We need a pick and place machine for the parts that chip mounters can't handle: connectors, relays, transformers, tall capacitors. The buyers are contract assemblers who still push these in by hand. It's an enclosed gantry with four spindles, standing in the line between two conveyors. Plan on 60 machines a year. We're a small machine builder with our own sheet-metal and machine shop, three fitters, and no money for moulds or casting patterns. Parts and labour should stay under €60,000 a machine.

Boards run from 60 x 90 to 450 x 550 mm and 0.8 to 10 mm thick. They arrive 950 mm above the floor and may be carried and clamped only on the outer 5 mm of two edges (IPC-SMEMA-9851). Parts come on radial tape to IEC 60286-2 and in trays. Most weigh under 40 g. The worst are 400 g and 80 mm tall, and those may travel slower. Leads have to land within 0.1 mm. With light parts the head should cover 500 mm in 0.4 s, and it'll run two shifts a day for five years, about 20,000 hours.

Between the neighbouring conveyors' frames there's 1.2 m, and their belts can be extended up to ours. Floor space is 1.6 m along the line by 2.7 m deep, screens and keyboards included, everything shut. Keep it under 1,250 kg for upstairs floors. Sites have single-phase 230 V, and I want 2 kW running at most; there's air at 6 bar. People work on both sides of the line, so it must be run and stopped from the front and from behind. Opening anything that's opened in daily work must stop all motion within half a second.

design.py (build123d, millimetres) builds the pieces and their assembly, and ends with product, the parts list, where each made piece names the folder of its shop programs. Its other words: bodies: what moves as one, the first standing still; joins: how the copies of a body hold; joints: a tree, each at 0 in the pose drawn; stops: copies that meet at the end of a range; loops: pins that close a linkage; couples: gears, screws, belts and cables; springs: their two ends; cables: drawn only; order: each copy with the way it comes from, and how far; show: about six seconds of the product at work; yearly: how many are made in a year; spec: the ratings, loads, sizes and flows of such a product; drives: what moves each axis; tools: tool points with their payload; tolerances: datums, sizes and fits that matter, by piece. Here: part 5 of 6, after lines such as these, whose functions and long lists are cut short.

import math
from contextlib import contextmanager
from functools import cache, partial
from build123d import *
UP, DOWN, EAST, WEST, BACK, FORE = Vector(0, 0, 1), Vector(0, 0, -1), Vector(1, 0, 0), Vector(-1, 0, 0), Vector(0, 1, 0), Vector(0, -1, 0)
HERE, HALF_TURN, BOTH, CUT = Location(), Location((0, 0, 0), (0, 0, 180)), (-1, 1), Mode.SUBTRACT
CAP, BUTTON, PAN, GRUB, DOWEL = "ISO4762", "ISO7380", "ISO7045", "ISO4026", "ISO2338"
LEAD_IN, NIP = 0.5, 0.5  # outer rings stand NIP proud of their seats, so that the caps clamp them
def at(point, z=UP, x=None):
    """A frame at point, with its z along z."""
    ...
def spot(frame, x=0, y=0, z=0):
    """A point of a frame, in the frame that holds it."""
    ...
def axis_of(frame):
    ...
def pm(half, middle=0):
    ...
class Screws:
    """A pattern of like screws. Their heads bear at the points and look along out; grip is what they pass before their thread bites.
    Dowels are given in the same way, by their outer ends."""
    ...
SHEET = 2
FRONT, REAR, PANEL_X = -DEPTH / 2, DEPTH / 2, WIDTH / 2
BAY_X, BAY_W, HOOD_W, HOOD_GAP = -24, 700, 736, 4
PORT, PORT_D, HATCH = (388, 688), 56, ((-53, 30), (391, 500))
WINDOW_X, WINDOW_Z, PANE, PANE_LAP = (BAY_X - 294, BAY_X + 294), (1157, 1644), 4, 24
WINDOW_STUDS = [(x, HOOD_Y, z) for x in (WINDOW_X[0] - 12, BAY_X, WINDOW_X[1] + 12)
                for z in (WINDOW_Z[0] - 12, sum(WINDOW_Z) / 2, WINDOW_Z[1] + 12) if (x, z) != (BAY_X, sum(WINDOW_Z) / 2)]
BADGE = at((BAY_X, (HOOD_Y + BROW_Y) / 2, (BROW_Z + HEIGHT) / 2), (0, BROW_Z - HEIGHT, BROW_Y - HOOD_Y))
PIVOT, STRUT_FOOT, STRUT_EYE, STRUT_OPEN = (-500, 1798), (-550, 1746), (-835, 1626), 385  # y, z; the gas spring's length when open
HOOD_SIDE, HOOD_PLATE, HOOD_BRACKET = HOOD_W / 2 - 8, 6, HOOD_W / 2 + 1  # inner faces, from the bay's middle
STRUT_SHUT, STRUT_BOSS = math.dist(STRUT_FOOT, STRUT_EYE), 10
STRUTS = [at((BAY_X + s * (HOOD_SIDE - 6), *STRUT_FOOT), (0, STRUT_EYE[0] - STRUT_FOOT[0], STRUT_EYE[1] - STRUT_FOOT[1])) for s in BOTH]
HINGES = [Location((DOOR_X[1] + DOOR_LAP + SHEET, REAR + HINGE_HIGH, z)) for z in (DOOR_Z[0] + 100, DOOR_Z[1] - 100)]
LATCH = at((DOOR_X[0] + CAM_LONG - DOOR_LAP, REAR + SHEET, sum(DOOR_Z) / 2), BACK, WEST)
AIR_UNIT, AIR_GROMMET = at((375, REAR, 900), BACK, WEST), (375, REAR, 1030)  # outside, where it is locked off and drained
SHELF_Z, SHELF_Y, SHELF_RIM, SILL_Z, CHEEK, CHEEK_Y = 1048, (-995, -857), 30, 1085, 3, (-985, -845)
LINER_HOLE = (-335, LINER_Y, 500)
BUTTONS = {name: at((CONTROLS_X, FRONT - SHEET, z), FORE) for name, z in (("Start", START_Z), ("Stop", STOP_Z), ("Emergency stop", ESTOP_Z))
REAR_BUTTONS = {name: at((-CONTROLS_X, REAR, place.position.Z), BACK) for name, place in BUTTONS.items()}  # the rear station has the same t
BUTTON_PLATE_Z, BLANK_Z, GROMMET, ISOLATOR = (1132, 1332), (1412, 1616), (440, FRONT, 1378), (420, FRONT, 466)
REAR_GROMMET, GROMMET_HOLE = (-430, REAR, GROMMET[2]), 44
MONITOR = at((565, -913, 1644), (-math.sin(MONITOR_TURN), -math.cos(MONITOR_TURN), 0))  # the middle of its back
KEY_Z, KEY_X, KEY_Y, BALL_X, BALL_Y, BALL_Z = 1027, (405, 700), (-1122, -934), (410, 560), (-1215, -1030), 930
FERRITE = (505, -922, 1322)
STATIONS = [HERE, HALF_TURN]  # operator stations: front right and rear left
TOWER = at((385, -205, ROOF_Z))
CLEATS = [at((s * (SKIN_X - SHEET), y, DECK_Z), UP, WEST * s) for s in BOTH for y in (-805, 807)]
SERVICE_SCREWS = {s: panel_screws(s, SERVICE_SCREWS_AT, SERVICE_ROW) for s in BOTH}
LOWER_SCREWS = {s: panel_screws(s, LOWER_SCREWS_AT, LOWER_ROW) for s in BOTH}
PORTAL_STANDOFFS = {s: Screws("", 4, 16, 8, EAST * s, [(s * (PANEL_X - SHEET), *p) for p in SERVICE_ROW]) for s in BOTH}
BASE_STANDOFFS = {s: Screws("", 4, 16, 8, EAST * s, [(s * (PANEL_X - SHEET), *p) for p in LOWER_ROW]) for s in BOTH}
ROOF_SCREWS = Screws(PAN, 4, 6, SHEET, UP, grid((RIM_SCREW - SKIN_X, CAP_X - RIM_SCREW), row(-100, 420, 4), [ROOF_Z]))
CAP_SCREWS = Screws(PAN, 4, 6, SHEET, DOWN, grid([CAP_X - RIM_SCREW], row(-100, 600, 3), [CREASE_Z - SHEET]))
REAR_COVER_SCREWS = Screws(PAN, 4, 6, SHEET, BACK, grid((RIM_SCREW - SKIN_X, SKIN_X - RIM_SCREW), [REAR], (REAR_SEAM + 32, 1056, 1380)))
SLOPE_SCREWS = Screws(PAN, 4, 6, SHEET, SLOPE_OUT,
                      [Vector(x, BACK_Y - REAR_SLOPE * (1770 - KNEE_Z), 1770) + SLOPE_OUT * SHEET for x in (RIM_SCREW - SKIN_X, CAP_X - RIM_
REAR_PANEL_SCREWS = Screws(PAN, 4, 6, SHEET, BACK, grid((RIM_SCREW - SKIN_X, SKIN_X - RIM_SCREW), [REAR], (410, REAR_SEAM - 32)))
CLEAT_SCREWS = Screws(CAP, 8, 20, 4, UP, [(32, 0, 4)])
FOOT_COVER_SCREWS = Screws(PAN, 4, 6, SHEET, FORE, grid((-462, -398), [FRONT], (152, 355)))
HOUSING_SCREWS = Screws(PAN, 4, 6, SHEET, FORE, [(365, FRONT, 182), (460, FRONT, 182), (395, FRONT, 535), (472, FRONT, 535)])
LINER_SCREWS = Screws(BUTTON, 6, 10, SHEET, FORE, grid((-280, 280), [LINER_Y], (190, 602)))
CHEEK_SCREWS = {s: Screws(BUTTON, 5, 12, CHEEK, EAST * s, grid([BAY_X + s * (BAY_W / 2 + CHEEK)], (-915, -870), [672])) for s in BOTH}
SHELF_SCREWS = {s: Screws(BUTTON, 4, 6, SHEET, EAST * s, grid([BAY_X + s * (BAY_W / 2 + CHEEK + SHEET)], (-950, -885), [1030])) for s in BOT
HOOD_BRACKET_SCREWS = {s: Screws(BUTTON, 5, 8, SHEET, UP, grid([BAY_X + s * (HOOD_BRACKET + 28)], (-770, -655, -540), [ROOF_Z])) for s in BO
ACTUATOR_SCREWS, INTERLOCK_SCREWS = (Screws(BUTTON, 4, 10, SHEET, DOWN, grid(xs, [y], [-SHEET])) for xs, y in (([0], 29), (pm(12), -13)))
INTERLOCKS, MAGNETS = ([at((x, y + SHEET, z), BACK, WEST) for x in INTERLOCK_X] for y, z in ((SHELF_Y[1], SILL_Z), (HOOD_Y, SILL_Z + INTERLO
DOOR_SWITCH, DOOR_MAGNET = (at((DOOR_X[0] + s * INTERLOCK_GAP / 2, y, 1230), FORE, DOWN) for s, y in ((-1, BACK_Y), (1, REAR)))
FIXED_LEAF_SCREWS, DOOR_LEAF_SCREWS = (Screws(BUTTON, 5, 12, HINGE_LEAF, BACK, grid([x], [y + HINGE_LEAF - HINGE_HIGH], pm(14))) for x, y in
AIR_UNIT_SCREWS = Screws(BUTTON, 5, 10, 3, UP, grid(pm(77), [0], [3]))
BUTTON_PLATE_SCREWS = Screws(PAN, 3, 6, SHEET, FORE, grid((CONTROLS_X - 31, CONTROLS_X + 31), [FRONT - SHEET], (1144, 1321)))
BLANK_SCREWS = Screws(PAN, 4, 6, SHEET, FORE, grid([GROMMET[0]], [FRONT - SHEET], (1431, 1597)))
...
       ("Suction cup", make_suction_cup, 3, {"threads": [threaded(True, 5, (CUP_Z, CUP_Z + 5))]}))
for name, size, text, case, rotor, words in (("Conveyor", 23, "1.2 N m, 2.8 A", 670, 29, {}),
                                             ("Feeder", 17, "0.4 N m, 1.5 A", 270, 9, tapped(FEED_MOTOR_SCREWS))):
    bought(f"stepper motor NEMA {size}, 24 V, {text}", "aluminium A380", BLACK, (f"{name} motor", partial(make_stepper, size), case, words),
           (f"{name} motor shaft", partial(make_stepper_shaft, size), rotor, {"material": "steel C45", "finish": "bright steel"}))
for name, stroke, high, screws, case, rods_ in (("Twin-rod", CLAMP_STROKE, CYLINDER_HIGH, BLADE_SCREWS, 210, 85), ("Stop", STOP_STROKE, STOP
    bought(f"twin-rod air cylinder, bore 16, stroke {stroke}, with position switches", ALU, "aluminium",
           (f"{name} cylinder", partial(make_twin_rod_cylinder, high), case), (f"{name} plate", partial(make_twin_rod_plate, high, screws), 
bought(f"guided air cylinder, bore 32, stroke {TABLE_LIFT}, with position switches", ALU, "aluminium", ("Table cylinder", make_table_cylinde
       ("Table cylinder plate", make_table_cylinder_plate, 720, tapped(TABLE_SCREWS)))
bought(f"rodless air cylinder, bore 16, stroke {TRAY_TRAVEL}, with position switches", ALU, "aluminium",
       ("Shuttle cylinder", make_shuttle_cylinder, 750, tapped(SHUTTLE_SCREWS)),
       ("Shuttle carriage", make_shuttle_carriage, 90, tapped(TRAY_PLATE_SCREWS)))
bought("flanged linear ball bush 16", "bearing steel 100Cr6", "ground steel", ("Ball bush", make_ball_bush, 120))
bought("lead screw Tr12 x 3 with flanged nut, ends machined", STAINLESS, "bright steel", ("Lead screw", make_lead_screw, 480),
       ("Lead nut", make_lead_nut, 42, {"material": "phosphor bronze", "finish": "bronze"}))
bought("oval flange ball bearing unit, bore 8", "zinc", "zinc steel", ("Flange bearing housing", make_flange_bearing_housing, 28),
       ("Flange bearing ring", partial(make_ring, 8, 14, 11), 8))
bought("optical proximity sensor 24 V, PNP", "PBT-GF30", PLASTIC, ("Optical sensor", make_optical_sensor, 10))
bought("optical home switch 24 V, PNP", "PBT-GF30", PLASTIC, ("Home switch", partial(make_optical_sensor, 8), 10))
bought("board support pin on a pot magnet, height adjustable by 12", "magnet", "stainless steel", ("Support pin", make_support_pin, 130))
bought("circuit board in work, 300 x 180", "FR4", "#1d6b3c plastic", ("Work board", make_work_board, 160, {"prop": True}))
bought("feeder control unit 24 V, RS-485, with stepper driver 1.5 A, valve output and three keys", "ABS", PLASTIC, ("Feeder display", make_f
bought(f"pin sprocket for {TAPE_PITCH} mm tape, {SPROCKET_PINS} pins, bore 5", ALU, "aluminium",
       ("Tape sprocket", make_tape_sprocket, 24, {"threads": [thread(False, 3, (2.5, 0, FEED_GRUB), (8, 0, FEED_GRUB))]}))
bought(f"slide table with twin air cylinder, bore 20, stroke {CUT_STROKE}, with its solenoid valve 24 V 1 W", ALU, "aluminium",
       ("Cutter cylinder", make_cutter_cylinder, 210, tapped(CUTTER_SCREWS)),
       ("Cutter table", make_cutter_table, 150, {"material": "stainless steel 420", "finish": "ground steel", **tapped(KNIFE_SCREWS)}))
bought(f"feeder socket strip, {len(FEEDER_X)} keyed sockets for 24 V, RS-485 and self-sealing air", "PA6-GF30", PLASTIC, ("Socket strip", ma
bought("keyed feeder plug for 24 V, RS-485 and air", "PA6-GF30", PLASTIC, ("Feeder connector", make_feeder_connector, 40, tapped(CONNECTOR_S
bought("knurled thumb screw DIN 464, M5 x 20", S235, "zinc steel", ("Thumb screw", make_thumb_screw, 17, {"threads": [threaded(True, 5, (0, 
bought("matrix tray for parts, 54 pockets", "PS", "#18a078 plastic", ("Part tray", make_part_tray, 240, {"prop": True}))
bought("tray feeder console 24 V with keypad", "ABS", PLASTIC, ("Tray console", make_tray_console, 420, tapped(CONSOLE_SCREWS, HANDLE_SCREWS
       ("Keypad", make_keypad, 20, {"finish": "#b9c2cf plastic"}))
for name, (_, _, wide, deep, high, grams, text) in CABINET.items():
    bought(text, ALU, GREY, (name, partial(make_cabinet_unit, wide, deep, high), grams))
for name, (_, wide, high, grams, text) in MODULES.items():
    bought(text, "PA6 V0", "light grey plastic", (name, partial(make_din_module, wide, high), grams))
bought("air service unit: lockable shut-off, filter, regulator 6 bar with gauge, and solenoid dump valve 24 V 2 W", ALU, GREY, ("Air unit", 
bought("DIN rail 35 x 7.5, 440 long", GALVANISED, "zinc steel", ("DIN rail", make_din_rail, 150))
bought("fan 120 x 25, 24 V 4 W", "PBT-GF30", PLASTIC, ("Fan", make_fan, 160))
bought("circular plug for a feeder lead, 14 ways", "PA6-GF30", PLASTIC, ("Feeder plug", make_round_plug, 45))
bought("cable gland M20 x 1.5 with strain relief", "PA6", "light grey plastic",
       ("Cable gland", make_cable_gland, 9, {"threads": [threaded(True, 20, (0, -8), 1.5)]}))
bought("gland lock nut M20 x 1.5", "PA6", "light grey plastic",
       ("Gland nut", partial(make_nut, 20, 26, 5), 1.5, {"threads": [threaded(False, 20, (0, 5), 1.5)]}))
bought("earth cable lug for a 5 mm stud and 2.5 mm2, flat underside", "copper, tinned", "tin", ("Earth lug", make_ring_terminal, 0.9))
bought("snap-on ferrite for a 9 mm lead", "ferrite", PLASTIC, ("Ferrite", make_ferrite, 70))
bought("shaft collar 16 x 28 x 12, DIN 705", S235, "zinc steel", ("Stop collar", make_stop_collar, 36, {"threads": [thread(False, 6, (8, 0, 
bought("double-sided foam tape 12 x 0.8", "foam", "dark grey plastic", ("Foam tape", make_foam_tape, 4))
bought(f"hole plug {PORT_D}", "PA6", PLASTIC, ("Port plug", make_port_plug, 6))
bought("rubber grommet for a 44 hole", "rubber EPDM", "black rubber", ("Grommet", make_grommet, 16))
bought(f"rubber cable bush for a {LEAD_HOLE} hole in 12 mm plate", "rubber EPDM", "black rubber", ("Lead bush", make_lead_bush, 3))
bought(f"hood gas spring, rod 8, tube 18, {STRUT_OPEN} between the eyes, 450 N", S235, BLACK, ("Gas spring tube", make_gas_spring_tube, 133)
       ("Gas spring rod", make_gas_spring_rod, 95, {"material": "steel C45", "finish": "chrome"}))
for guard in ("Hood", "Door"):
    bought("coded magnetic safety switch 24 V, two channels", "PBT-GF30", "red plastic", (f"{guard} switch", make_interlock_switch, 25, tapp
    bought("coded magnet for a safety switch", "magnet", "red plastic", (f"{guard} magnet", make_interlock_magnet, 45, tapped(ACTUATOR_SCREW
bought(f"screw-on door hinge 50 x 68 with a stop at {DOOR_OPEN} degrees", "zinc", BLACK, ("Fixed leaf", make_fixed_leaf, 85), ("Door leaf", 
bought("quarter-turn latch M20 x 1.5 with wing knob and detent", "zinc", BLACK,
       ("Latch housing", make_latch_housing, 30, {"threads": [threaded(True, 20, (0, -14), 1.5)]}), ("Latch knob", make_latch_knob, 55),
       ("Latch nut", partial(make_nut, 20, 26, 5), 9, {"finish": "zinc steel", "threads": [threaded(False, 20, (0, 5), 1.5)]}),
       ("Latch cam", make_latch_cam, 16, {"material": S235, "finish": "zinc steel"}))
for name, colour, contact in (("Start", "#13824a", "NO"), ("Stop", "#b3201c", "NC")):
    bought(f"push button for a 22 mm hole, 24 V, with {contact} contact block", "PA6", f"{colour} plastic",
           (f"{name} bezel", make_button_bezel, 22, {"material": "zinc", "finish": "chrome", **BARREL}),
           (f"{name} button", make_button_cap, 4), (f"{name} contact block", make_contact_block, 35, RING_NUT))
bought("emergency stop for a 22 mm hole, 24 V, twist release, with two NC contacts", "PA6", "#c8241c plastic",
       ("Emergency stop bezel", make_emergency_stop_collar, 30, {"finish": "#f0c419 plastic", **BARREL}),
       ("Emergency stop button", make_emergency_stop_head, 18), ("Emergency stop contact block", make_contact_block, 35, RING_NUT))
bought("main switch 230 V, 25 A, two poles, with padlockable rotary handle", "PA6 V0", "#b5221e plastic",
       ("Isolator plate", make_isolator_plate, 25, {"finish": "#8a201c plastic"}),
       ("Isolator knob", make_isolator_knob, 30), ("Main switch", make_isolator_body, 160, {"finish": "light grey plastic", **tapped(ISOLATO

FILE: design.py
bought("touch monitor 18.5 inch, 24 V 25 W, VESA 100", "PC-ABS", PLASTIC, ("Monitor", make_monitor, 3000, tapped(VESA_SCREWS)),
       ("Screen", make_screen, 500, {"material": "glass", "finish": "#bcd0e6 plastic"}))
bought("compact USB keyboard", "ABS", "#dcdcd6 plastic", ("Keyboard", make_keyboard, 480))
bought("USB trackball", "ABS", "#55585e plastic", ("Trackball shell", make_trackball_shell, 130),
       ("Trackball", make_trackball, 45, {"finish": "#7c1424 plastic"}))
bought("signal tower 24 V 5 W, three lamps", "PC", PLASTIC, ("Tower base", make_tower_base, 150, tapped(TOWER_SCREWS)),
       *[(f"{colour} lamp", make_tower_lens, 60, {"finish": "white plastic"}) for colour in ("Green", "Yellow", "Red")])


# ---------------------------------------------------------------- fitting, in the order of the work

def vec(v):
    return [round(c, 4) + 0.0 for c in v]


def put(name, *places, on="frame", way=UP, travel=40, then=None, singly=False, **words):
    """Fits a piece at each place. way, and the second move then, are in the place's own frame.
    The parts of a bought unit go in together: name is then a list of (name, body) or (name, body, place within the unit). Gives the copies' names."""
    parts, steps, copies = [(name, on)] if isinstance(name, str) else name, {}, []
    for k, place in enumerate(places or [HERE]):
        moves = [vec(spot(place, *v) - place.position) for v in ([Vector(way) * travel, then] if then else [way])]
        step = steps.setdefault(str(moves) if len(parts) == 1 and not singly else k,
                                {"put": [], **(words or ({"path": moves} if then else {"from": moves[0], "travel": travel}))})
        for part, body, *within in parts:
            PLACES.setdefault(part, []).append(place * within[0] if within else place)
            copies.append(f"{part}-{len(PLACES[part])}")
            BODIES.setdefault(body, []).append(copies[-1])
            step["put"].append(copies[-1])
    STEPS[-1] += steps.values()
    return copies


def last(name):
    return f"{name}-{len(PLACES[name])}"


def join(how, these, those):
    JOINS.extend([a, b, how] for a in these for b in those)


def fasten(screws, on="frame", **words):
    # Set screws, and the screws of gantry, head and conveyor, go in with medium thread lock
    size = f"M{screws.d}x{screws.length}"
    name = {CAP: "Cap screw ", BUTTON: "Button screw ", PAN: "Pan screw ", GRUB: "Set screw "}[screws.kind] + size
    standard(name, f"{screws.kind} {size}", make_screw, screws.kind, screws.d, screws.length, **({"finish": "zinc steel"} if screws.kind == PAN else {}))
    return put(name, *screws.places, on=on, **{"travel": screws.length + 2, **words})


def bolt(name, screws, *places, on="frame", **words):
    """Fits a piece and its screws, which are given in the piece's frame."""
    copies = put(name, *places, on=on, **words)
    fasten(screws.on(*places or [HERE]), on)
    return copies

def dowel(dowels, into, on="frame"):
    """Presses dowels into the piece of that name that was fitted last."""
    size = f"{dowels.d}x{dowels.length}"
    standard(f"Dowel {size}", f"{DOWEL} {size}", make_pin, dowels.d, dowels.length)
    join("press", put(f"Dowel {size}", *[p * rise(-dowels.length) for p in dowels.places], on=on, travel=dowels.length + 2), [last(into)])


def clinch(name, on="frame", place=HERE):
    """Fits a sheet piece, and presses its nuts in from behind."""
    sheet, (t, *patterns) = put(name, place, on=on), CLINCHED[name]
    for s in patterns:
        join("press", put(f"Clinch nut M{s.d}", *[p * flip(-s.grip - t) for p in s.on(place).places], on=on, travel=5), sheet)
    return sheet


def earth(name, on="frame"):
    place, t = EARTH_STUDS[name]
    join("press", put("Earth stud", place, on=on, way=DOWN, travel=15), [last(name)])
    put("Earth lug", place * rise(t), on=on, travel=15)
    put("Earth nut", place * rise(t + LUG[0]), on=on, travel=15)


def set_screw(d, length, place, shaft, z, on, way=EAST, **words):
    fasten(Screws(GRUB, d, length, 0, way, [way * (shaft / 2 + length) + UP * z]).on(place), on, **words)


@contextmanager
def aside(group, *path):
    """What is fitted within is built on the bench, and goes in as one."""
    STEPS.append([])
    yield
    steps = STEPS.pop()
    STEPS[-1] += [{"group": group, "steps": steps}, {"put": [f"@{group}"], "path": [vec(move) for move in path]}]


def rise(z):
    return Location((0, 0, z))


def flip(z):
    return at((0, 0, z), DOWN)


def motor(name, place, on, rotor, screws, travel=60):
    put([(f"{name} motor", on), (f"{name} motor shaft", rotor)], place, way=DOWN, travel=travel)
    fasten(screws.on(place), on)


def bearing(name, place, on, rotor, travel=40):
    return put([(f"{name} inner ring", rotor), (f"{name} outer ring", on)], place, travel=travel)


def pulley(name, place, on, way=UP, travel=30, flat=0):
    form, _, bore, grub, _ = PULLEYS[name]
    put(name, place, on=on, way=way, travel=travel)
    set_screw(BELTS[form][6], grub, place, bore - 2 * flat, BELTS[form][2] / 2, on)


def coupling(name, place, on):
    with aside(f"coupling on {on}", spot(place, z=50) - place.position):
        return bolt(name, coupling_screws(*COUPLINGS[name]), place, on=on)


def guide(axis, rail, screws, long, blocks, on, carriage):
    bolt(f"{axis} rail", screws, rail, on=on)
    for block in blocks:
        put(f"{axis} rail block", block, on=carriage, way=EAST, travel=round(long / 2 + 50 - (rail.inverse() * block).position.X))


def fit_base():
    lower = put("Lower cross rail", HERE, HALF_TURN)
    join("weld", put("Lower long rail", HERE, HALF_TURN, travel=100), lower)
    legs = put("Leg", *[Location((s * LEG_X, y, 0), (0, 0, 90 - 90 * s)) for y in pm(BASE_Y) for s in BOTH])
    join("weld", put("Left side rail", way=WEST, travel=100), legs[0::2])
    join("weld", put("Right side rail", way=EAST, travel=100), legs[1::2])
    upper = put("Upper cross rail", HERE, HALF_TURN)
    join("weld", put("Upper long rail", HERE, HALF_TURN, travel=100), upper)
    blocks = put("Foot block", *[Location(p) for p in FEET], way=DOWN)
    for k in range(2):
        join("weld", legs[2 * k:2 * k + 2], [lower[k], upper[k]])
        join("weld", blocks[k::2], [lower[k]])
    for k, foot in enumerate(FEET, 1):
        with aside(f"foot {k}", DOWN * 40):
            put("Levelling foot", Location(foot))
            put("Foot lock nut", Location(foot) * rise(BASE_Z[0] - FOOT_BLOCK[1] - 10))


def fit_board(place, on):
    put("Board standoff", *BOARD_STANDOFFS.on(place).places, on=on, travel=10)
    bolt("Interface board", BOARD_SCREWS, place, on=on, travel=10)


def fit_electrics():
    for k, place in enumerate(FAN_PLATES, 1):
        with aside(f"fan plate {k}", axis_of(place) * -80):
            clinch("Fan plate", place=place)
        fasten(FAN_PLATE_SCREWS.on(place), travel=80)
        bolt("Fan", FAN_SCREWS, place)
    with aside("electrical tray", UP * 25, BACK * 1350):
        put("Electrical tray")
        earth("Electrical tray")
        put("Cable gland", GLAND)
        put("Gland nut", GLAND * flip(-3))
        for name, (x, y, *_) in CABINET.items():
            put(name, Location((x, y, TRAY_FLOOR)))
        fasten(CABINET_SCREWS)
        rail = bolt("DIN rail", DIN_SCREWS, DIN_RAIL)
        for name, x in [(name, m[0]) for name, m in MODULES.items()] + [("Contactor", MODULES["Contactor"][0] - 50)]:
            join("snap", put(name, DIN_RAIL * Location((x, 0, 0))), rail)
        fit_board(BASE_BOARD, "frame")
    fasten(TRAY_SCREWS, singly=True)
    put("Deck shim", *[p * rise(-DECK_SCREWS.grip) for p in DECK_SCREWS.places])
    bolt("Deck", DECK_SCREWS)
    bolt("Earth lug", EARTH_SCREW, DECK_EARTH)


def fit_lifter(name, place, carrier, body, blade, blade_place, screws, way=FORE):
    put([(f"{name} cylinder", carrier), (f"{name} plate", body)], place, way=way)
    fasten(CYLINDER_SCREWS.on(place), carrier)
    put(blade, blade_place, on=body, way=FORE)
    fasten(screws.on(place), body)


def fit_conveyor_rail(s, name, on):
    side, (drive, idler) = SIDES[s], WHEELS[s]
    put("Conveyor rail", RAILS[s], on=on)
    bolt("Belt bed", BED_SCREWS, side, on=on)
    fit_lifter("Twin-rod", side * CLAMP_AT, on, f"{name} clamp", "Clamp blade", side, BLADE_SCREWS)
    if s < 0:
        bolt("Ball bush", BUSH_SCREWS, *[RAILS[s] * b for b in BUSHES], on=on)
        bolt("Lead nut", WIDTH_NUT_SCREWS, *[RAILS[s] * n for n in WIDTH_NUTS], on=on)
    motor("Conveyor", BELT_MOTORS[s], on, f"{name} belt pulley", STEPPER_SCREWS)
    put("Belt pulley", drive, on=f"{name} belt pulley")
    set_screw(4, 5, drive, STEPPERS[23][4], PULLEY_GRUB, f"{name} belt pulley")
    put("Belt idler", idler, on=f"{name} idler")
    put("Shoulder screw 8x10", idler * rise(-BELT_GAP), on=on)
    put("Conveyor belt", at(spot(drive, z=FLAT_BELT[0] / 2), axis_of(drive), EAST), on=on, in_place="threaded")
    bolt("Top lip", LIP_SCREWS, side, on=on)
    if s > 0:
        bolt("Optical sensor", SENSOR_SCREWS, *[side * p for p in SENSORS_ON_LIP])


def fit_collars(y):
    for x in pm(SHAFT_X):
        put("Stop collar", at((x, y, SHAFT_Z), FORE, UP), travel=y - STAND_Y[0] + 10)
        set_screw(6, 6, at((x, y, SHAFT_Z), FORE, UP), 16, 6, "frame")


def fit_conveyor():
    put([("Table cylinder", "frame"), ("Table cylinder plate", "table")], TABLE)
    fasten(TABLE_CYLINDER_SCREWS.on(TABLE))
    table = put("Support table", on="table")
    fasten(TABLE_SCREWS.on(TABLE), "table")
    bolt("Stop rail", STOP_RAIL_SCREWS, SIDES[1])
    fit_lifter("Stop", SIDES[1] * STOP_AT, "frame", "board stop", "Board stop", SIDES[1] * STOP_AT, STOP_SCREWS, way=UP)
    ends, rotors = [HERE, Location((0, sum(STAND_Y), 0), (0, 0, 180))], ("left width screw", "right width screw")
    with aside("conveyor", UP * 300):
        put("Left hand stand", STANDS[0])
        put("Right hand stand", STANDS[0])
        with aside("rear rail", FORE * 60):
            fit_conveyor_rail(1, "rear", "frame")
        fasten(REAR_RAIL_SCREWS.on(STANDS[0]))
        for end in ends:
            put("Tie bar", end, way=WEST)
            put("Guide shaft", end, way=FORE if end == HERE else BACK)
        for screws in (TIE_SCREWS, SHAFT_SCREWS):
            fasten(screws.on(STANDS[0]))
        fit_collars(REAR_EDGE - WIDTHS[0] + 33)
        with aside("front rail", FORE * 450):
            fit_conveyor_rail(-1, "front", "front rail")
        fit_collars(REAR_EDGE - WIDTHS[1] - 16)
        put("Left hand stand", STANDS[1], way=BACK)
        put("Right hand stand", STANDS[1], way=BACK)
        for screws in (TIE_SCREWS, SHAFT_SCREWS):
            fasten(screws.on(STANDS[1]))
        for k, (place, rotor) in enumerate(zip(WIDTH_SCREWS_AT, rotors)):
            screw = put("Lead screw", place, on=rotor, travel=640)
            for seat_ in (STANDS[0] * WIDTH_BEARINGS[k], STANDS[1] * WIDTH_BEARINGS[1 - k]):
                # The unit's ring is locked on the screw's end by its own two set screws
                join("press", put([("Flange bearing housing", "frame"), ("Flange bearing ring", rotor)], seat_, travel=60)[1:], screw)
                fasten(WIDTH_BEARING_SCREWS.on(seat_))
            pulley("Small pulley", place * rise(14), rotor, travel=45)
        put("Width belt", WIDTH_SCREWS_AT[0] * rise(14 + pulley_sizes("GT2", 20)[2]), in_place="threaded")
        hub = coupling("Small coupling", WIDTH_MOTOR * flip(36), rotors[1])
        bolt("Home switch", SENSOR_SCREWS, HOME_SENSOR)
    fasten(STAND_SCREWS.on(*STANDS))
    bolt("Width motor bracket", WIDTH_BRACKET_SCREWS)
    motor("Conveyor", WIDTH_MOTOR, "frame", rotors[1], WIDTH_MOTOR_SCREWS)
    join("clamp", hub, [last("Lead screw"), last("Conveyor motor shaft")])
    # The pins are set by hand for each kind of board, and taken off before the rails close in.
    join("magnet", put("Support pin", *[Location(p) for p in PINS], on="table", travel=200), table)
    bolt("Valve manifold", VALVE_SCREWS, DECK_VALVES)
    bolt("Camera stand", CAMERA_STAND_SCREWS)
    bolt("Camera", DECK_CAMERA_SCREWS, DECK_CAMERA, way=BACK)
    fasten(BIN_SCREWS.on(BIN))
    join("rests", put("Reject bin", BIN), ["Deck-1"])


def fit_screw_end(place, buffer, on, rotor):
    """The fixed bearing of an X or Y screw."""
    join("glue", put(buffer, place * rise(FIXED_Z[1]), on=on, way=DOWN, travel=150), put("Fixed bearing housing", place, on=on, way=DOWN, travel=100))
    put([("Fixed bearing inner ring", rotor), ("Fixed bearing outer ring", on)], place * rise(FIXED_Z[0]), way=DOWN, travel=90)
    put("Lock nut M20", place * flip(FIXED_Z[0]), on=rotor, travel=60)
    bolt("Bearing cap", BEARING_CAP_SCREWS, place, on=on, way=DOWN, travel=60)


def fit_ball_screw(axis, place, nut, long, on, carriage):
    """A screw with its nut, nut housing and bearings, built on the bench."""
    rotor = f"{axis.lower()} screw"
    screw = put([(f"{axis} ball screw", rotor), (f"{axis} ball nut", carriage, place.inverse() * nut)], place)[:1]
    bolt(f"{axis} nut housing", NUT_SCREWS, nut, on=carriage, travel=long)
    fit_screw_end(place, "Buffer ring" if axis == "X" else "Y buffer ring", on, rotor)
    if axis == "X":
        put("Buffer ring", place * rise(long - X_BUFFER), on=on, travel=60)
    else:
        put("Y tail cap", Y_TAIL, travel=60)
    join("press", bearing("Tail bearing", place * rise(long), on, rotor)[:1], screw)


def fit_shock_absorber(end, place, column):
    """Between two nuts, in the upright whose faces lie at those y."""
    near, far = sorted(abs(y - place.position.Y) for y in column)
    with aside(f"{end} shock absorber", axis_of(place) * -100):
        put("Shock absorber", place)
        put("Shock absorber nut", place * flip(-far), travel=80)
    put("Shock absorber nut", place * rise(-near), travel=55)


def fit_gantry():
    for s, name in zip(BOTH, ("Left", "Right")):
        put(f"{name} portal", travel=450)
        fasten(PORTAL_SCREWS[s])
        guide("Y", Y_RAILS[s], Y_RAIL_SCREWS, Y_RAIL_LENGTH, [BEAM * b for b in Y_BLOCKS[s]], "frame", "beam")
    with aside("beam", UP * 60):
        put("Beam", BEAM, on="beam")
        for k, rail in enumerate(X_RAILS):
            guide("X", BEAM * rail, X_RAIL_SCREWS, X_RAIL_LENGTH, [HEAD * b for b in X_BLOCKS[2 * k:2 * k + 2]], "beam", "head")
        put("Left saddle", BEAM, on="beam", way=DOWN)
        put("Right saddle", BEAM, on="beam", way=DOWN)
        fasten(BEAM_SCREWS.on(BEAM), "beam")
    for s in BOTH:
        fasten(Y_BLOCK_SCREWS.on(*Y_BLOCKS[s]).on(BEAM), "beam")
    for p in PORTAL_DOWELS.places:  # once the rails are parallel
        join("press", put("Portal dowel", p * rise(-PORTAL_DOWELS.length), travel=65, then=(math.copysign(60, p.position.X), 0, 0)), ["Deck-1"])
    dowel(BEAM_DOWELS.on(BEAM), "Beam", "beam")  # once the beam is square
    dowel(FIXED_DOWEL.on(BEAM * X_SCREW), "Beam", "beam")
    with aside("x screw", FORE * 120):
        fit_ball_screw("X", BEAM * X_SCREW, HEAD * X_NUT, X_THREAD, "beam", "head")
        join("glue", put("X tail housing", BEAM * X_TAIL, on="beam"), [last("Buffer ring")])
    fasten(FIXED_SCREWS.on(BEAM * X_SCREW) + TAIL_SCREWS.on(BEAM * X_TAIL), "beam")
    with aside("x motor", UP * 60):
        put("X motor bracket", BEAM, on="beam")
        motor("X", BEAM * X_MOTOR, "beam", "x motor", X_MOTOR_SCREWS)
    fasten(X_BRACKET_SCREWS.on(BEAM), "beam")
    for place, key, rotor in zip(X_PULLEYS, X_KEYS, ("x screw", "x motor")):
        put("Parallel key", BEAM * key, on=rotor, travel=6, then=(60, 0, 0))
        pulley("X pulley", BEAM * place, rotor)
    put("X belt", BEAM * at(spot(X_PULLEYS[0], z=pulley_sizes("5M", 30)[2]), WEST, BACK), on="beam", in_place="threaded")
    bolt("Y pedestal", PEDESTAL_SCREWS)
    dowel(FIXED_DOWEL.on(Y_SCREW), "Y pedestal")
    with aside("y screw", UP * 120):
        fit_ball_screw("Y", Y_SCREW, BEAM * Y_NUT, Y_THREAD, "frame", "beam")
        put("Lock nut M15", Y_TAIL * rise(TAIL_BEARING[2]), on="y screw", travel=15)
        put("Y tail housing", way=FORE)
        fasten(TAIL_CAP_SCREWS.on(Y_TAIL))
    fasten(FIXED_SCREWS.on(Y_SCREW))
    # With its cap still loose, the tail housing is set 0.05 ahead of where its shoulder meets the rings, then screwed down and dowelled.
    # The cap, tightened last to 0.8 N m, draws the rings onto the shoulder and so tensions the screw.
    fasten(Y_TAIL_SCREWS)
    dowel(Y_TAIL_DOWELS, "Right portal")
    fit_shock_absorber("front", SHOCK, TAIL_COLUMN)
    bolt("Y stop block", Y_STOP_SCREWS)
    fit_shock_absorber("rear", REAR_SHOCK, STOP_COLUMN)
    fasten(Y_NUT_HOUSING_SCREWS.on(BEAM * Y_NUT), "beam")
    hub = coupling("Y coupling", Y_MOTOR * flip(66) * HALF_TURN, "y screw")
    bolt("Y motor plate", Y_PLATE_SCREWS, way=BACK)
    dowel(Y_PLATE_DOWELS, "Y pedestal")  # once its pilot runs true to the screw
    motor("Y", Y_MOTOR, "frame", "y screw", Y_MOTOR_SCREWS)
    join("clamp", hub, ["Y ball screw-1", "Y motor shaft-1"])
    bolt("Earth lug", EARTH_SCREW, BEAM * BEAM_EARTH, on="beam")
    bolt("X chain bracket", CHAIN_SCREWS, BEAM * X_CHAIN_ENDS[0], on="beam")
    with aside("cable trough", UP * 40):
        clinch("Cable trough")
    fasten(TROUGH_SCREWS)
    bolt("Y chain bracket", CHAIN_SCREWS, Y_CHAIN_ENDS[0])
    bolt("Cable mast", MAST_SCREWS, BEAM, on="beam")
    bolt("Y chain bracket", CHAIN_SCREWS, BEAM * Y_CHAIN_ENDS[1], on="beam")


def fit_tool(n, place):
    spindle = f"spindle {n}"
    with aside(f"tool {n}", DOWN * 30):
        if place in GRIPPERS:
            jaws = [(f"jaw {n}{hand}", turn) for hand, turn in (("a", HERE), ("b", HALF_TURN))]
            put([("Gripper body", spindle), ("Gripper throttle", spindle), ("Gripper pinion", f"pinion {n}"), *[("Gripper jaw", *jaw) for jaw in jaws]], place)
            put("Tool O-ring", place * rise(GRIPPER_Z[1] + SEAL_DEEP / 2), on=spindle, travel=10)
            bolt("Gripper adapter", GRIPPER_SCREWS, place, on=spindle)
            for jaw, turn in jaws:
                bolt("Finger", FINGER_SCREWS, place * turn, on=jaw, way=DOWN)
        else:
            put("Pickup holder", place, on=spindle)
            put("Pickup spring", place * rise(DISC_Z[2]), on=spindle, way=DOWN)
            plunger = put("Pickup plunger", place, on=f"plunger {n}", way=DOWN, travel=50)
            join("press", put("Cross pin", place * at((0, CROSS_PIN[1] / 2, CROSS_PIN_Z), FORE), on=f"plunger {n}", travel=35), plunger)
            put("Suction cup", place, on=f"plunger {n}", way=DOWN, travel=10)
        put("Tool O-ring", place * rise(SPINDLE_Z[0] - SEAL_DEEP / 2), on=spindle, travel=20)
    set_screw(4, 6, place, NOSE - 2 * FLAT_DEEP, GRUB_Z, spindle, FORE)


def fit_z_unit(n, unit):
    slide, screw, spindle, rotor, axis = f"slide {n}", f"z screw {n}", f"spindle {n}", f"rotation motor {n}", SPINDLES[n - 1]
    with aside(f"z unit {n}", FORE * 60):
        put("Spindle housing", unit, on=slide)
        bolt("Z slide", SPINDLE_HOUSING_SCREWS, unit, on=slide, way=BACK)
        bearing("Spindle bearing", axis * rise(BEARINGS_Z[0]), slide, spindle, 55)
        put("Outer spacer", axis, on=slide, travel=50)
        put("Bearing spacer", axis, on=spindle, travel=50)
        bearing("Spindle bearing", axis * rise(SPACER_Z[1]), slide, spindle)
        bolt("Z bearing cap", Z_CAP_SCREWS, unit * SPINDLE_CAP, on=slide)
        put("Spindle", axis, on=spindle, way=DOWN, travel=70)
        put("Lock nut M12", axis * rise(BEARINGS_Z[1]), on=spindle, travel=15)
        put([("Union stem", spindle), ("Union body", slide)], axis, travel=10)
        pulley("Spindle pulley", axis * at((0, 0, COLLAR_Z), DOWN, FORE), spindle, travel=40, flat=FLAT_DEEP)
    fasten(Z_BLOCK_SCREWS.on(*Z_BLOCKS).on(unit), slide, singly=True)
    place = unit * Z_SCREW
    put([("Z ball screw", screw), ("Z ball nut", slide, Z_SCREW.inverse() * Z_NUT)], place, way=DOWN, travel=230)
    fasten(Z_NUT_SCREWS.on(unit * Z_NUT), slide)
    with aside(f"z drive {n}", UP * 60):
        housing = put("Z drive housing", unit, on="head")
        bearing("Z bearing", place * rise(-16), "head", screw)
        bolt("Z bearing cap", Z_CAP_SCREWS, place, on="head")
        join("glue", put("Rubber bumper", unit * Location((0, sum(SLIDE_Y) / 2, DRIVE_Z[0] + NIP)), on="head", way=DOWN), housing)
    fasten(Z_HOUSING_SCREWS.on(unit), "head")
    put("Lock nut M10", place * flip(-16), on=screw, travel=60)
    hub = coupling("Small coupling", place * flip(-27) * HALF_TURN, screw)
    motor("Z", unit * Z_MOTOR, "head", screw, SMALL_MOTOR_SCREWS)
    join("clamp", hub, [last("Z ball screw"), last("Z motor shaft")])
    motor("Rotation", unit * TURN_MOTOR, slide, rotor, SMALL_MOTOR_SCREWS, 30)
    pulley("Small pulley", axis * at((0, -TURN_SPAN, COLLAR_Z), DOWN, FORE), rotor)
    put("Spindle belt", axis * at((0, 0, COLLAR_Z - pulley_sizes("GT2", 20)[2]), UP, FORE), on=slide, in_place="threaded")
    bolt("Z chain bracket", MICRO_CHAIN_SCREWS, unit * Z_CHAIN_ENDS[0], on="head")
    with aside(f"chain post {n}", FORE * 30):
        put("Chain post", unit, on=slide)
        bolt("Z chain bracket", MICRO_CHAIN_SCREWS, unit * Z_CHAIN_ENDS[1], on=slide)
    fasten(POST_SCREWS.on(unit), slide)
    fit_tool(n, axis)

def fit_head():
    put("Carriage plate", HEAD, on="head", way=FORE)
    fasten(X_BLOCK_SCREWS.on(*X_BLOCKS).on(HEAD), "head")
    fasten(X_NUT_HOUSING_SCREWS.on(HEAD * X_NUT), "head")
    dowel(CARRIAGE_DOWELS.on(HEAD), "Carriage plate", "head")
    with aside("head", FORE * 200):
        put("Head plate", HEAD, on="head")
        put("Lead bush", *[HEAD * p for p in LEAD_HOLES], on="head", travel=20)
        put("Camera", HEAD * HEAD_CAMERA, on="head", way=BACK)
        fasten(HEAD_CAMERA_SCREWS.on(HEAD * HEAD_CAMERA), "head")
        bolt("Valve manifold", VALVE_SCREWS, HEAD * HEAD_VALVES, on="head")
        fit_board(HEAD * HEAD_BOARD, "head")
        bolt("Earth lug", EARTH_SCREW, HEAD * HEAD_EARTH, on="head")
        for n, unit in enumerate(UNITS, 1):
            guide("Z", unit * Z_RAIL, Z_RAIL_SCREWS, Z_RAIL_LENGTH, [unit * b for b in Z_BLOCKS], "head", f"slide {n}")
        bolt("Z stop strip", STOP_STRIP_SCREWS, HEAD, on="head", way=FORE)
        for n, unit in enumerate(UNITS, 1):
            fit_z_unit(n, unit)
        with aside("head arm", UP * 70):
            put("Head arm", HEAD, on="head")
            bolt("Junction box", JUNCTION_SCREWS, HEAD * HEAD_BOX, on="head")
            bolt("X chain bracket", CHAIN_SCREWS, HEAD * X_CHAIN_ENDS[1], on="head")
        fasten(HEAD_ARM_SCREWS.on(HEAD), "head")
    fasten(CARRIAGE_SCREWS.on(HEAD), "head")
    bolt("Head cover", HEAD_COVER_SCREWS, HEAD, on="head", way=FORE, travel=200)


def fit_tape_feeder():
    with aside("tape feeder", FORE * 760):
        foot = put("Tape feeder foot")
        right = put("Tape feeder right side", way=EAST)
        inner = put("Tape track", way=WEST) + put("Nose plate", way=WEST)
        join("weld", right, put("Tape chute", CHUTE, way=DOWN))
        left = put("Tape feeder left side", way=WEST)
        join("weld", left + right, foot + inner + put("Scrap cup"))
        dowel(SLOT_PIN, "Tape feeder foot")
        dowel(DATUM_PIN, "Tape feeder foot")
        motor("Feeder", FEED_MOTOR, "frame", "sprocket", FEED_MOTOR_SCREWS)
        put("Tape guide")
        put("Tape sprocket", FEED_MOTOR, on="sprocket")
        set_screw(3, 5, FEED_MOTOR, STEPPERS[17][4], FEED_GRUB, "sprocket", travel=30)
        bolt("Anvil", ANVIL_SCREWS)
        put([("Cutter cylinder", "frame"), ("Cutter table", "cutter")])
        fasten(CUTTER_SCREWS)
        bolt("Lead knife", KNIFE_SCREWS, on="cutter")
        bolt("Feeder connector", CONNECTOR_SCREWS, way=BACK)
        bolt("Feeder display", DISPLAY_SCREWS, way=FORE)
    put("Thumb screw", THUMB_SCREW, travel=22)


def fit_feeders():
    with aside("feeder plate", UP * 10, FORE * 800):
        put("Feeder plate")
        put("Datum bar")
        bolt("Socket strip", DATUM_SCREWS)
        bolt("Valve manifold", VALVE_SCREWS, BAY_VALVES)
        put([("Tray console", "frame"), ("Keypad", "frame", CONSOLE.inverse() * KEYPAD)], CONSOLE)
        fasten(CONSOLE_SCREWS.on(CONSOLE))
        bolt("Tray handle", HANDLE_SCREWS, CONSOLE)
    fasten(FEEDER_PLATE_SCREWS, singly=True)
    put("Tray stand", *TRAY_STANDS)
    fasten(TRAY_STAND_SCREWS.on(*TRAY_STANDS), travel=80, then=EAST * 70, singly=True)
    with aside("tray feeder", UP * 60):
        put("Tray bed")
        put([("Shuttle cylinder", "frame"), ("Shuttle carriage", "tray")], way=DOWN)
        fasten(SHUTTLE_SCREWS)
        bolt("Tray plate", TRAY_PLATE_SCREWS, on="tray")
        dowel(TRAY_PINS, "Tray plate", "tray")
        for s, rail in zip(BOTH, TRAY_RAILS):
            bolt("Tray rail", TRAY_RAIL_SCREWS, rail, way=EAST * s)
    fasten(TRAY_BED_SCREWS.on(*TRAY_STANDS))
    join("rests", put("Part tray", on="tray"), ["Tray plate-1"])


def on_bracket(side, point):
    return at((BAY_X + side * HOOD_BRACKET, *point), WEST * side)


def fit_hood():
    with aside("hood", Vector(0, -300, 120)):
        hood = put("Hood", on="hood")
        join("weld", put("Hood side", *[Location((x, 0, 0)) for x in (BAY_X - HOOD_SIDE - HOOD_PLATE, BAY_X + HOOD_SIDE)], on="hood", way=(0, 1, -1)), hood)
        join("press", put("Window stud", *[at(p, BACK) for p in WINDOW_STUDS], on="hood", way=DOWN, travel=20), hood)
        earth("Hood", "hood")
        put("Window", on="hood", way=BACK)
        put("Window frame", on="hood", way=BACK)
        put("Window nut", *[at(p, BACK) * rise(2 * SHEET + PANE) for p in WINDOW_STUDS], on="hood", travel=12)
        join("glue", put("Foam tape", on="hood", way=FORE), hood + put("Light strip", on="hood", way=FORE))
        join("glue", put("Badge", BADGE, on="hood"), hood)
        bolt("Hood magnet", ACTUATOR_SCREWS, *MAGNETS, on="hood")
    for s, name, place in zip(BOTH, ("left", "right"), STRUTS):
        put("Pivot washer", on_bracket(s, PIVOT), way=FORE, travel=80)
        put("Shoulder screw 8x10", on_bracket(s, PIVOT), travel=20)
        put([("Gas spring tube", f"{name} gas spring"), ("Gas spring rod", f"{name} gas spring rod")], place, way=WEST * s)
        put("Shoulder screw 8x12", on_bracket(s, STRUT_FOOT) * rise(STRUT_BOSS))
        put("Shoulder screw 8x12", at((BAY_X + s * HOOD_SIDE, *STRUT_EYE), WEST * s), on="hood")


def fit_button(name, place, body):
    put([(f"{name} bezel", "frame"), (f"{name} button", body)], place)
    put(f"{name} contact block", place, way=DOWN)


def fit_rear_door():
    with aside("rear door", BACK * 40):
        clinch("Rear door", on="rear door")
        earth("Rear door", "rear door")
        bolt("Door magnet", ACTUATOR_SCREWS, DOOR_MAGNET, on="rear door")
        put([("Latch housing", "rear door"), ("Latch knob", "door latch")], LATCH)
        put("Latch nut", LATCH * flip(-SHEET), on="rear door")
        put([("Fixed leaf", "frame"), ("Door leaf", "rear door")], *HINGES, way=BACK)
        fasten(DOOR_LEAF_SCREWS.on(*HINGES), "rear door")
    fasten(FIXED_LEAF_SCREWS.on(*HINGES))
    put("Latch cam", LATCH, on="door latch", way=DOWN)


def fit_rear():
    with aside("rear panel", BACK * 220):
        put("Rear panel")
        earth("Rear panel")
    fasten(REAR_PANEL_SCREWS)
    with aside("rear cover", BACK * 80):
        clinch("Rear cover")
        earth("Rear cover")
        bolt("Door switch", INTERLOCK_SCREWS, DOOR_SWITCH)
        for name, place in REAR_BUTTONS.items():
            fit_button(name, place, f"rear {name.lower()} button")
        fit_rear_door()
    fasten(REAR_COVER_SCREWS + SLOPE_SCREWS)
    bolt("Air unit", AIR_UNIT_SCREWS, AIR_UNIT)


def fit_covers():
    with aside("bay liner", FORE * 250):
        clinch("Bay liner")
        earth("Bay liner")
    fasten(LINER_SCREWS)
    for s, name in zip(BOTH, ("Left", "Right")):
        bolt(f"{name} cheek", CHEEK_SCREWS[s], way=EAST * s)
    shelf = put("Shelf")
    for s in BOTH:
        fasten(SHELF_SCREWS[s])
    bolt("Hood switch", INTERLOCK_SCREWS, *INTERLOCKS)
    join("glue", put("Rubber bumper", *[at((BAY_X + s * (BAY_W / 2 - 20), SHELF_Y[1], SILL_Z - 8), BACK) for s in BOTH], way=DOWN), shelf)
    for s, name, cleats, station in zip(BOTH, ("Left", "Right"), (CLEATS[:2], CLEATS[2:]), STATIONS[::-1]):
        with aside(f"{name.lower()} frame", EAST * (s * 200)):
            frame = clinch(f"{name} frame")
            join("weld", frame, put("Frame cleat", *cleats, way=EAST))
            join("weld", frame, put("Nut plate", *[station * p for p in NUT_PLATES], travel=10, then=(200, 0, 200)))
            earth(f"{name} frame")
        fasten(CLEAT_SCREWS.on(*cleats), singly=True, travel=150, then=EAST * 110)
    with aside("top cap", UP * 40):
        clinch("Top cap")
    fasten(CAP_SCREWS)
    with aside("roof", UP * 120):
        put("Roof")
        earth("Roof")
        for s, name in zip(BOTH, ("Left", "Right")):
            with aside(f"{name.lower()} hood bracket", DOWN * 60):
                join("weld", put(f"{name} hood bracket"), put("Strut boss", on_bracket(s, STRUT_FOOT)))
            fasten(HOOD_BRACKET_SCREWS[s])
        put([("Tower base", "frame"), *[(f"{colour} lamp", "frame", rise(70 + 44 * k)) for k, colour in enumerate(("Green", "Yellow", "Red"))]], TOWER)
        fasten(TOWER_SCREWS.on(TOWER))
    fasten(ROOF_SCREWS)
    fit_hood()
    with aside("isolator", FORE * 80):
        place = at(ISOLATOR, FORE)
        put("Isolator housing")
        earth("Isolator housing")
        put("Main switch", place, way=DOWN)
        put([("Isolator plate", "frame"), ("Isolator knob", "main switch")], place)
        fasten(ISOLATOR_SCREWS.on(place))
    fasten(HOUSING_SCREWS)
    bolt("Foot cover", FOOT_COVER_SCREWS, way=FORE, travel=150)
    with aside("buttons", FORE * 70):
        put("Button plate")
        for name, place in BUTTONS.items():
            fit_button(name, place, f"{name.lower()} button")
    fasten(BUTTON_PLATE_SCREWS)
    bolt("Blanking plate", BLANK_SCREWS, way=FORE)
    fit_rear()
    for s, name in zip(BOTH, ("Left", "Right")):
        put("Panel standoff", *PORTAL_STANDOFFS[s].places, *BASE_STANDOFFS[s].places, travel=10)
        with aside(f"{name.lower()} lower panel", EAST * (s * 40)):
            put(f"{name} lower panel")
            earth(f"{name} lower panel")
        fasten(LOWER_SCREWS[s])
        bolt(f"{name} service panel", SERVICE_SCREWS[s], way=EAST * s)
    bolt("Side bracket", BRACKET_SCREWS, way=WEST)
    fasten(BRACKET_SPARES)
    join("snap", put("Port plug", at((-PANEL_X, *PORT), WEST)), ["Left lower panel-1"])
    put("Grommet", at(GROMMET, FORE), at(REAR_GROMMET, BACK), at(AIR_GROMMET, BACK), at(LINER_HOLE, FORE))


def fit_station(name, station):
    bolt("Monitor arm", MONITOR_ARM_SCREWS, station, way=EAST)
    put([("Monitor", "frame"), ("Screen", "frame")], station * MONITOR)
    fasten(VESA_SCREWS.on(station * MONITOR))
    bolt("Keyboard arm", KEY_ARM_SCREWS, station, way=EAST)
    with aside(f"{name} keyboard tray", spot(station, y=-220)):
        keys, ball = put("Keyboard tray", station), put("Trackball tray", station, way=DOWN)
        join("weld", ball, keys)
    fasten(KEY_TRAY_SCREWS.on(station))
    join("rests", put("Keyboard", station * Location((sum(KEY_X) / 2, sum(KEY_Y) / 2, KEY_Z + 3))), keys)
    join("rests", put([("Trackball shell", "frame"), ("Trackball", "frame")], station * Location((sum(BALL_X) / 2, BALL_Y[0] + 86, BALL_Z + SHEET)), way=FORE,
                      travel=200)[:1], ball)
    put("Ferrite", station * Location(FERRITE))


fit_base()
fit_electrics()
fit_conveyor()
fit_gantry()
fit_head()
fit_feeders()
fit_covers()
fit_tape_feeder()
for name, station in zip(("front", "rear"), STATIONS):
    fit_station(name, station)
put("Feeder plug", FEEDER_PLUG, on="plug")
put("Work board", on="board", way=WEST, travel=850)

@cache
def shape(name):
    return MAKERS[name]()


def copies(name):
    return [place * shape(name) for place in PLACES[name]]


if __name__ == "__main__":
    assembly = Compound(children=[
        *copies("Lower cross rail"),  # Lower cross rail
        *copies("Lower long rail"),  # Lower long rail
        *copies("Leg"),  # Leg
        *copies("Left side rail"),  # Left side rail
        *copies("Right side rail"),  # Right side rail
        *copies("Upper cross rail"),  # Upper cross rail
        *copies("Upper long rail"),  # Upper long rail
        *copies("Foot block"),  # Foot block
        *copies("Levelling foot"),  # Levelling foot
        *copies("Foot lock nut"),  # Foot lock nut
        *copies("Fan plate"),  # Fan plate
        *copies("Clinch nut M4"),  # Clinch nut M4
        *copies("Button screw M5x8"),  # Button screw M5x8
        *copies("Fan"),  # Fan
        *copies("Pan screw M4x30"),  # Pan screw M4x30
        *copies("Electrical tray"),  # Electrical tray
        *copies("Earth stud"),  # Earth stud
        *copies("Earth lug"),  # Earth lug
        *copies("Earth nut"),  # Earth nut
        *copies("Cable gland"),  # Cable gland
        *copies("Gland nut"),  # Gland nut
        *copies("Y servo drive"),  # Y servo drive
        *copies("X servo drive"),  # X servo drive
        *copies("Z servo drive"),  # Z servo drive
        *copies("Rotation servo drive"),  # Rotation servo drive
        *copies("Stepper drive"),  # Stepper drive
        *copies("Power supply"),  # Power supply
        *copies("Computer"),  # Computer
        *copies("Mains filter"),  # Mains filter
        *copies("Remote terminal"),  # Remote terminal
        *copies("Pan screw M4x6"),  # Pan screw M4x6
        *copies("DIN rail"),  # DIN rail
        *copies("Breaker"),  # Breaker
        *copies("Contactor"),  # Contactor
        *copies("Safety relay"),  # Safety relay
        *copies("Terminal block"),  # Terminal block
        *copies("Board standoff"),  # Board standoff
        *copies("Interface board"),  # Interface board
        *copies("Pan screw M3x6"),  # Pan screw M3x6
        *copies("Cap screw M6x12"),  # Cap screw M6x12
        *copies("Deck shim"),  # Deck shim
        *copies("Deck"),  # Deck
        *copies("Cap screw M8x30"),  # Cap screw M8x30
        *copies("Cap screw M5x10"),  # Cap screw M5x10
        *copies("Table cylinder"),  # Table cylinder
        *copies("Table cylinder plate"),  # Table cylinder plate
        *copies("Support table"),  # Support table
        *copies("Button screw M6x16"),  # Button screw M6x16
        *copies("Stop rail"),  # Stop rail
        *copies("Cap screw M6x16"),  # Cap screw M6x16
        *copies("Stop cylinder"),  # Stop cylinder
        *copies("Stop plate"),  # Stop plate
        *copies("Twin-rod cylinder"),  # Twin-rod cylinder
        *copies("Twin-rod plate"),  # Twin-rod plate
        *copies("Cap screw M5x25"),  # Cap screw M5x25
        *copies("Board stop"),  # Board stop
        *copies("Cap screw M4x12"),  # Cap screw M4x12
        *copies("Left hand stand"),  # Left hand stand
        *copies("Right hand stand"),  # Right hand stand
        *copies("Conveyor rail"),  # Conveyor rail
        *copies("Belt bed"),  # Belt bed
        *copies("Cap screw M4x16"),  # Cap screw M4x16
        *copies("Clamp blade"),  # Clamp blade
        *copies("Cap screw M4x10"),  # Cap screw M4x10
        *copies("Conveyor motor"),  # Conveyor motor
        *copies("Conveyor motor shaft"),  # Conveyor motor shaft
        *copies("Cap screw M5x12"),  # Cap screw M5x12
        *copies("Belt pulley"),  # Belt pulley
        *copies("Set screw M4x5"),  # Set screw M4x5
        *copies("Belt idler"),  # Belt idler
        *copies("Shoulder screw 8x10"),  # Shoulder screw 8x10
        *copies("Conveyor belt"),  # Conveyor belt
        *copies("Top lip"),  # Top lip
        *copies("Button screw M4x10"),  # Button screw M4x10
        *copies("Optical sensor"),  # Optical sensor
        *copies("Cap screw M3x12"),  # Cap screw M3x12
        *copies("Tie bar"),  # Tie bar
        *copies("Guide shaft"),  # Guide shaft
        *copies("Cap screw M6x20"),  # Cap screw M6x20
        *copies("Stop collar"),  # Stop collar
        *copies("Set screw M6x6"),  # Set screw M6x6
        *copies("Ball bush"),  # Ball bush
        *copies("Lead nut"),  # Lead nut
        *copies("Lead screw"),  # Lead screw
        *copies("Flange bearing housing"),  # Flange bearing housing
        *copies("Flange bearing ring"),  # Flange bearing ring
        *copies("Cap screw M4x8"),  # Cap screw M4x8
        *copies("Small pulley"),  # Small pulley
        *copies("Set screw M3x4"),  # Set screw M3x4
        *copies("Width belt"),  # Width belt
        *copies("Small coupling"),  # Small coupling
        *copies("Cap screw M3x8"),  # Cap screw M3x8
        *copies("Home switch"),  # Home switch
        *copies("Cap screw M8x20"),  # Cap screw M8x20
        *copies("Width motor bracket"),  # Width motor bracket
        *copies("Support pin"),  # Support pin
        *copies("Valve manifold"),  # Valve manifold
        *copies("Cap screw M4x20"),  # Cap screw M4x20
        *copies("Camera stand"),  # Camera stand
        *copies("Camera"),  # Camera
        *copies("Reject bin"),  # Reject bin
        *copies("Left portal"),  # Left portal
        *copies("Cap screw M12x55"),  # Cap screw M12x55
        *copies("Y rail"),  # Y rail
        *copies("Cap screw M6x25"),  # Cap screw M6x25
        *copies("Y rail block"),  # Y rail block
        *copies("Right portal"),  # Right portal
        *copies("Beam"),  # Beam
        *copies("X rail"),  # X rail
        *copies("Cap screw M5x20"),  # Cap screw M5x20
        *copies("X rail block"),  # X rail block
        *copies("Left saddle"),  # Left saddle
        *copies("Right saddle"),  # Right saddle
        *copies("Cap screw M8x35"),  # Cap screw M8x35
        *copies("Portal dowel"),  # Portal dowel
        *copies("Dowel 10x30"),  # Dowel 10x30
        *copies("Dowel 6x16"),  # Dowel 6x16
        *copies("X ball screw"),  # X ball screw
        *copies("X ball nut"),  # X ball nut
        *copies("X nut housing"),  # X nut housing
        *copies("Buffer ring"),  # Buffer ring
        *copies("Fixed bearing housing"),  # Fixed bearing housing
        *copies("Fixed bearing inner ring"),  # Fixed bearing inner ring
        *copies("Fixed bearing outer ring"),  # Fixed bearing outer ring
        *copies("Lock nut M20"),  # Lock nut M20
        *copies("Bearing cap"),  # Bearing cap
        *copies("Tail bearing inner ring"),  # Tail bearing inner ring
        *copies("Tail bearing outer ring"),  # Tail bearing outer ring
        *copies("X tail housing"),  # X tail housing
        *copies("Cap screw M6x70"),  # Cap screw M6x70
        *copies("X motor bracket"),  # X motor bracket
        *copies("X motor"),  # X motor
        *copies("X motor shaft"),  # X motor shaft
        *copies("Cap screw M5x16"),  # Cap screw M5x16
        *copies("Parallel key"),  # Parallel key
        *copies("X pulley"),  # X pulley
        *copies("Set screw M4x6"),  # Set screw M4x6
        *copies("X belt"),  # X belt
        *copies("Y pedestal"),  # Y pedestal
        *copies("Cap screw M8x60"),  # Cap screw M8x60
        *copies("Y ball screw"),  # Y ball screw
        *copies("Y ball nut"),  # Y ball nut
        *copies("Y nut housing"),  # Y nut housing
        *copies("Y buffer ring"),  # Y buffer ring
        *copies("Y tail cap"),  # Y tail cap
        *copies("Lock nut M15"),  # Lock nut M15
        *copies("Y tail housing"),  # Y tail housing
        *copies("Cap screw M10x45"),  # Cap screw M10x45
        *copies("Dowel 6x40"),  # Dowel 6x40
        *copies("Shock absorber"),  # Shock absorber
        *copies("Shock absorber nut"),  # Shock absorber nut
        *copies("Y stop block"),  # Y stop block
        *copies("Cap screw M6x100"),  # Cap screw M6x100
        *copies("Y coupling"),  # Y coupling
        *copies("Y motor plate"),  # Y motor plate
        *copies("Dowel 6x24"),  # Dowel 6x24
        *copies("Y motor"),  # Y motor
        *copies("Y motor shaft"),  # Y motor shaft
        *copies("X chain bracket"),  # X chain bracket
        *copies("Cable trough"),  # Cable trough
        *copies("Button screw M5x12"),  # Button screw M5x12
        *copies("Y chain bracket"),  # Y chain bracket
        *copies("Cable mast"),  # Cable mast
        *copies("Carriage plate"),  # Carriage plate
        *copies("Dowel 6x20"),  # Dowel 6x20
        *copies("Head plate"),  # Head plate
        *copies("Lead bush"),  # Lead bush
        *copies("Z rail"),  # Z rail
        *copies("Z rail block"),  # Z rail block
        *copies("Z stop strip"),  # Z stop strip
        *copies("Spindle housing"),  # Spindle housing
        *copies("Z slide"),  # Z slide
        *copies("Spindle bearing inner ring"),  # Spindle bearing inner ring
        *copies("Spindle bearing outer ring"),  # Spindle bearing outer ring
        *copies("Outer spacer"),  # Outer spacer
        *copies("Bearing spacer"),  # Bearing spacer
        *copies("Z bearing cap"),  # Z bearing cap
        *copies("Cap screw M3x10"),  # Cap screw M3x10
        *copies("Spindle"),  # Spindle
        *copies("Lock nut M12"),  # Lock nut M12
        *copies("Union stem"),  # Union stem
        *copies("Union body"),  # Union body
        *copies("Spindle pulley"),  # Spindle pulley
        *copies("Set screw M3x6"),  # Set screw M3x6
        *copies("Z ball screw"),  # Z ball screw
        *copies("Z ball nut"),  # Z ball nut
        *copies("Z drive housing"),  # Z drive housing
        *copies("Z bearing inner ring"),  # Z bearing inner ring
        *copies("Z bearing outer ring"),  # Z bearing outer ring
        *copies("Rubber bumper"),  # Rubber bumper
        *copies("Lock nut M10"),  # Lock nut M10
        *copies("Z motor"),  # Z motor
        *copies("Z motor shaft"),  # Z motor shaft
        *copies("Rotation motor"),  # Rotation motor
        *copies("Rotation motor shaft"),  # Rotation motor shaft
        *copies("Spindle belt"),  # Spindle belt
        *copies("Z chain bracket"),  # Z chain bracket
        *copies("Cap screw M3x6"),  # Cap screw M3x6
        *copies("Chain post"),  # Chain post
        *copies("Gripper body"),  # Gripper body
        *copies("Gripper throttle"),  # Gripper throttle
        *copies("Gripper pinion"),  # Gripper pinion
        *copies("Gripper jaw"),  # Gripper jaw
        *copies("Tool O-ring"),  # Tool O-ring
        *copies("Gripper adapter"),  # Gripper adapter
        *copies("Cap screw M3x20"),  # Cap screw M3x20
        *copies("Finger"),  # Finger
        *copies("Pickup holder"),  # Pickup holder
        *copies("Pickup spring"),  # Pickup spring
        *copies("Pickup plunger"),  # Pickup plunger
        *copies("Cross pin"),  # Cross pin
        *copies("Suction cup"),  # Suction cup
        *copies("Head arm"),  # Head arm
        *copies("Junction box"),  # Junction box
        *copies("Button screw M4x12"),  # Button screw M4x12
        *copies("Head cover"),  # Head cover
        *copies("Feeder plate"),  # Feeder plate
        *copies("Datum bar"),  # Datum bar
        *copies("Socket strip"),  # Socket strip
        *copies("Cap screw M5x50"),  # Cap screw M5x50
        *copies("Tray console"),  # Tray console
        *copies("Keypad"),  # Keypad
        *copies("Cap screw M5x30"),  # Cap screw M5x30
        *copies("Tray handle"),  # Tray handle
        *copies("Tray stand"),  # Tray stand
        *copies("Tray bed"),  # Tray bed
        *copies("Shuttle cylinder"),  # Shuttle cylinder
        *copies("Shuttle carriage"),  # Shuttle carriage
        *copies("Button screw M5x16"),  # Button screw M5x16
        *copies("Tray plate"),  # Tray plate
        *copies("Dowel 4x10"),  # Dowel 4x10
        *copies("Tray rail"),  # Tray rail
        *copies("Button screw M5x10"),  # Button screw M5x10
        *copies("Part tray"),  # Part tray
        *copies("Bay liner"),  # Bay liner
        *copies("Button screw M6x10"),  # Button screw M6x10
        *copies("Left cheek"),  # Left cheek
        *copies("Right cheek"),  # Right cheek
        *copies("Shelf"),  # Shelf
        *copies("Button screw M4x6"),  # Button screw M4x6
        *copies("Hood switch"),  # Hood switch
        *copies("Left frame"),  # Left frame
        *copies("Frame cleat"),  # Frame cleat
        *copies("Nut plate"),  # Nut plate
        *copies("Right frame"),  # Right frame
        *copies("Clinch nut M3"),  # Clinch nut M3
        *copies("Top cap"),  # Top cap
        *copies("Roof"),  # Roof
        *copies("Left hood bracket"),  # Left hood bracket
        *copies("Strut boss"),  # Strut boss
        *copies("Right hood bracket"),  # Right hood bracket
        *copies("Tower base"),  # Tower base
        *copies("Green lamp"),  # Green lamp
        *copies("Yellow lamp"),  # Yellow lamp
        *copies("Red lamp"),  # Red lamp
        *copies("Pan screw M4x10"),  # Pan screw M4x10
        *copies("Hood"),  # Hood
        *copies("Hood side"),  # Hood side
        *copies("Window stud"),  # Window stud
        *copies("Window"),  # Window
        *copies("Window frame"),  # Window frame
        *copies("Window nut"),  # Window nut
        *copies("Foam tape"),  # Foam tape
        *copies("Light strip"),  # Light strip
        *copies("Badge"),  # Badge
        *copies("Hood magnet"),  # Hood magnet
        *copies("Pivot washer"),  # Pivot washer
        *copies("Gas spring tube"),  # Gas spring tube
        *copies("Gas spring rod"),  # Gas spring rod
        *copies("Shoulder screw 8x12"),  # Shoulder screw 8x12
        *copies("Isolator housing"),  # Isolator housing
        *copies("Main switch"),  # Main switch
        *copies("Isolator plate"),  # Isolator plate
        *copies("Isolator knob"),  # Isolator knob
        *copies("Pan screw M4x16"),  # Pan screw M4x16
        *copies("Foot cover"),  # Foot cover
        *copies("Button plate"),  # Button plate
        *copies("Start bezel"),  # Start bezel
        *copies("Start button"),  # Start button
        *copies("Start contact block"),  # Start contact block
        *copies("Stop bezel"),  # Stop bezel
        *copies("Stop button"),  # Stop button
        *copies("Stop contact block"),  # Stop contact block
        *copies("Emergency stop bezel"),  # Emergency stop bezel
        *copies("Emergency stop button"),  # Emergency stop button
        *copies("Emergency stop contact block"),  # Emergency stop contact block
        *copies("Blanking plate"),  # Blanking plate
        *copies("Rear panel"),  # Rear panel
        *copies("Rear cover"),  # Rear cover
        *copies("Clinch nut M5"),  # Clinch nut M5
        *copies("Door switch"),  # Door switch
        *copies("Rear door"),  # Rear door
        *copies("Door magnet"),  # Door magnet
        *copies("Latch housing"),  # Latch housing
        *copies("Latch knob"),  # Latch knob
        *copies("Latch nut"),  # Latch nut
        *copies("Fixed leaf"),  # Fixed leaf
        *copies("Door leaf"),  # Door leaf
        *copies("Latch cam"),  # Latch cam
        *copies("Air unit"),  # Air unit
        *copies("Panel standoff"),  # Panel standoff
        *copies("Left lower panel"),  # Left lower panel
        *copies("Left service panel"),  # Left service panel
        *copies("Right lower panel"),  # Right lower panel
        *copies("Right service panel"),  # Right service panel
        *copies("Side bracket"),  # Side bracket
        *copies("Cap screw M5x8"),  # Cap screw M5x8
        *copies("Port plug"),  # Port plug
        *copies("Grommet"),  # Grommet
        *copies("Tape feeder foot"),  # Tape feeder foot
        *copies("Tape feeder right side"),  # Tape feeder right side
        *copies("Tape track"),  # Tape track
        *copies("Nose plate"),  # Nose plate
        *copies("Tape chute"),  # Tape chute
        *copies("Tape feeder left side"),  # Tape feeder left side
        *copies("Scrap cup"),  # Scrap cup
        *copies("Dowel 8x16"),  # Dowel 8x16
        *copies("Feeder motor"),  # Feeder motor
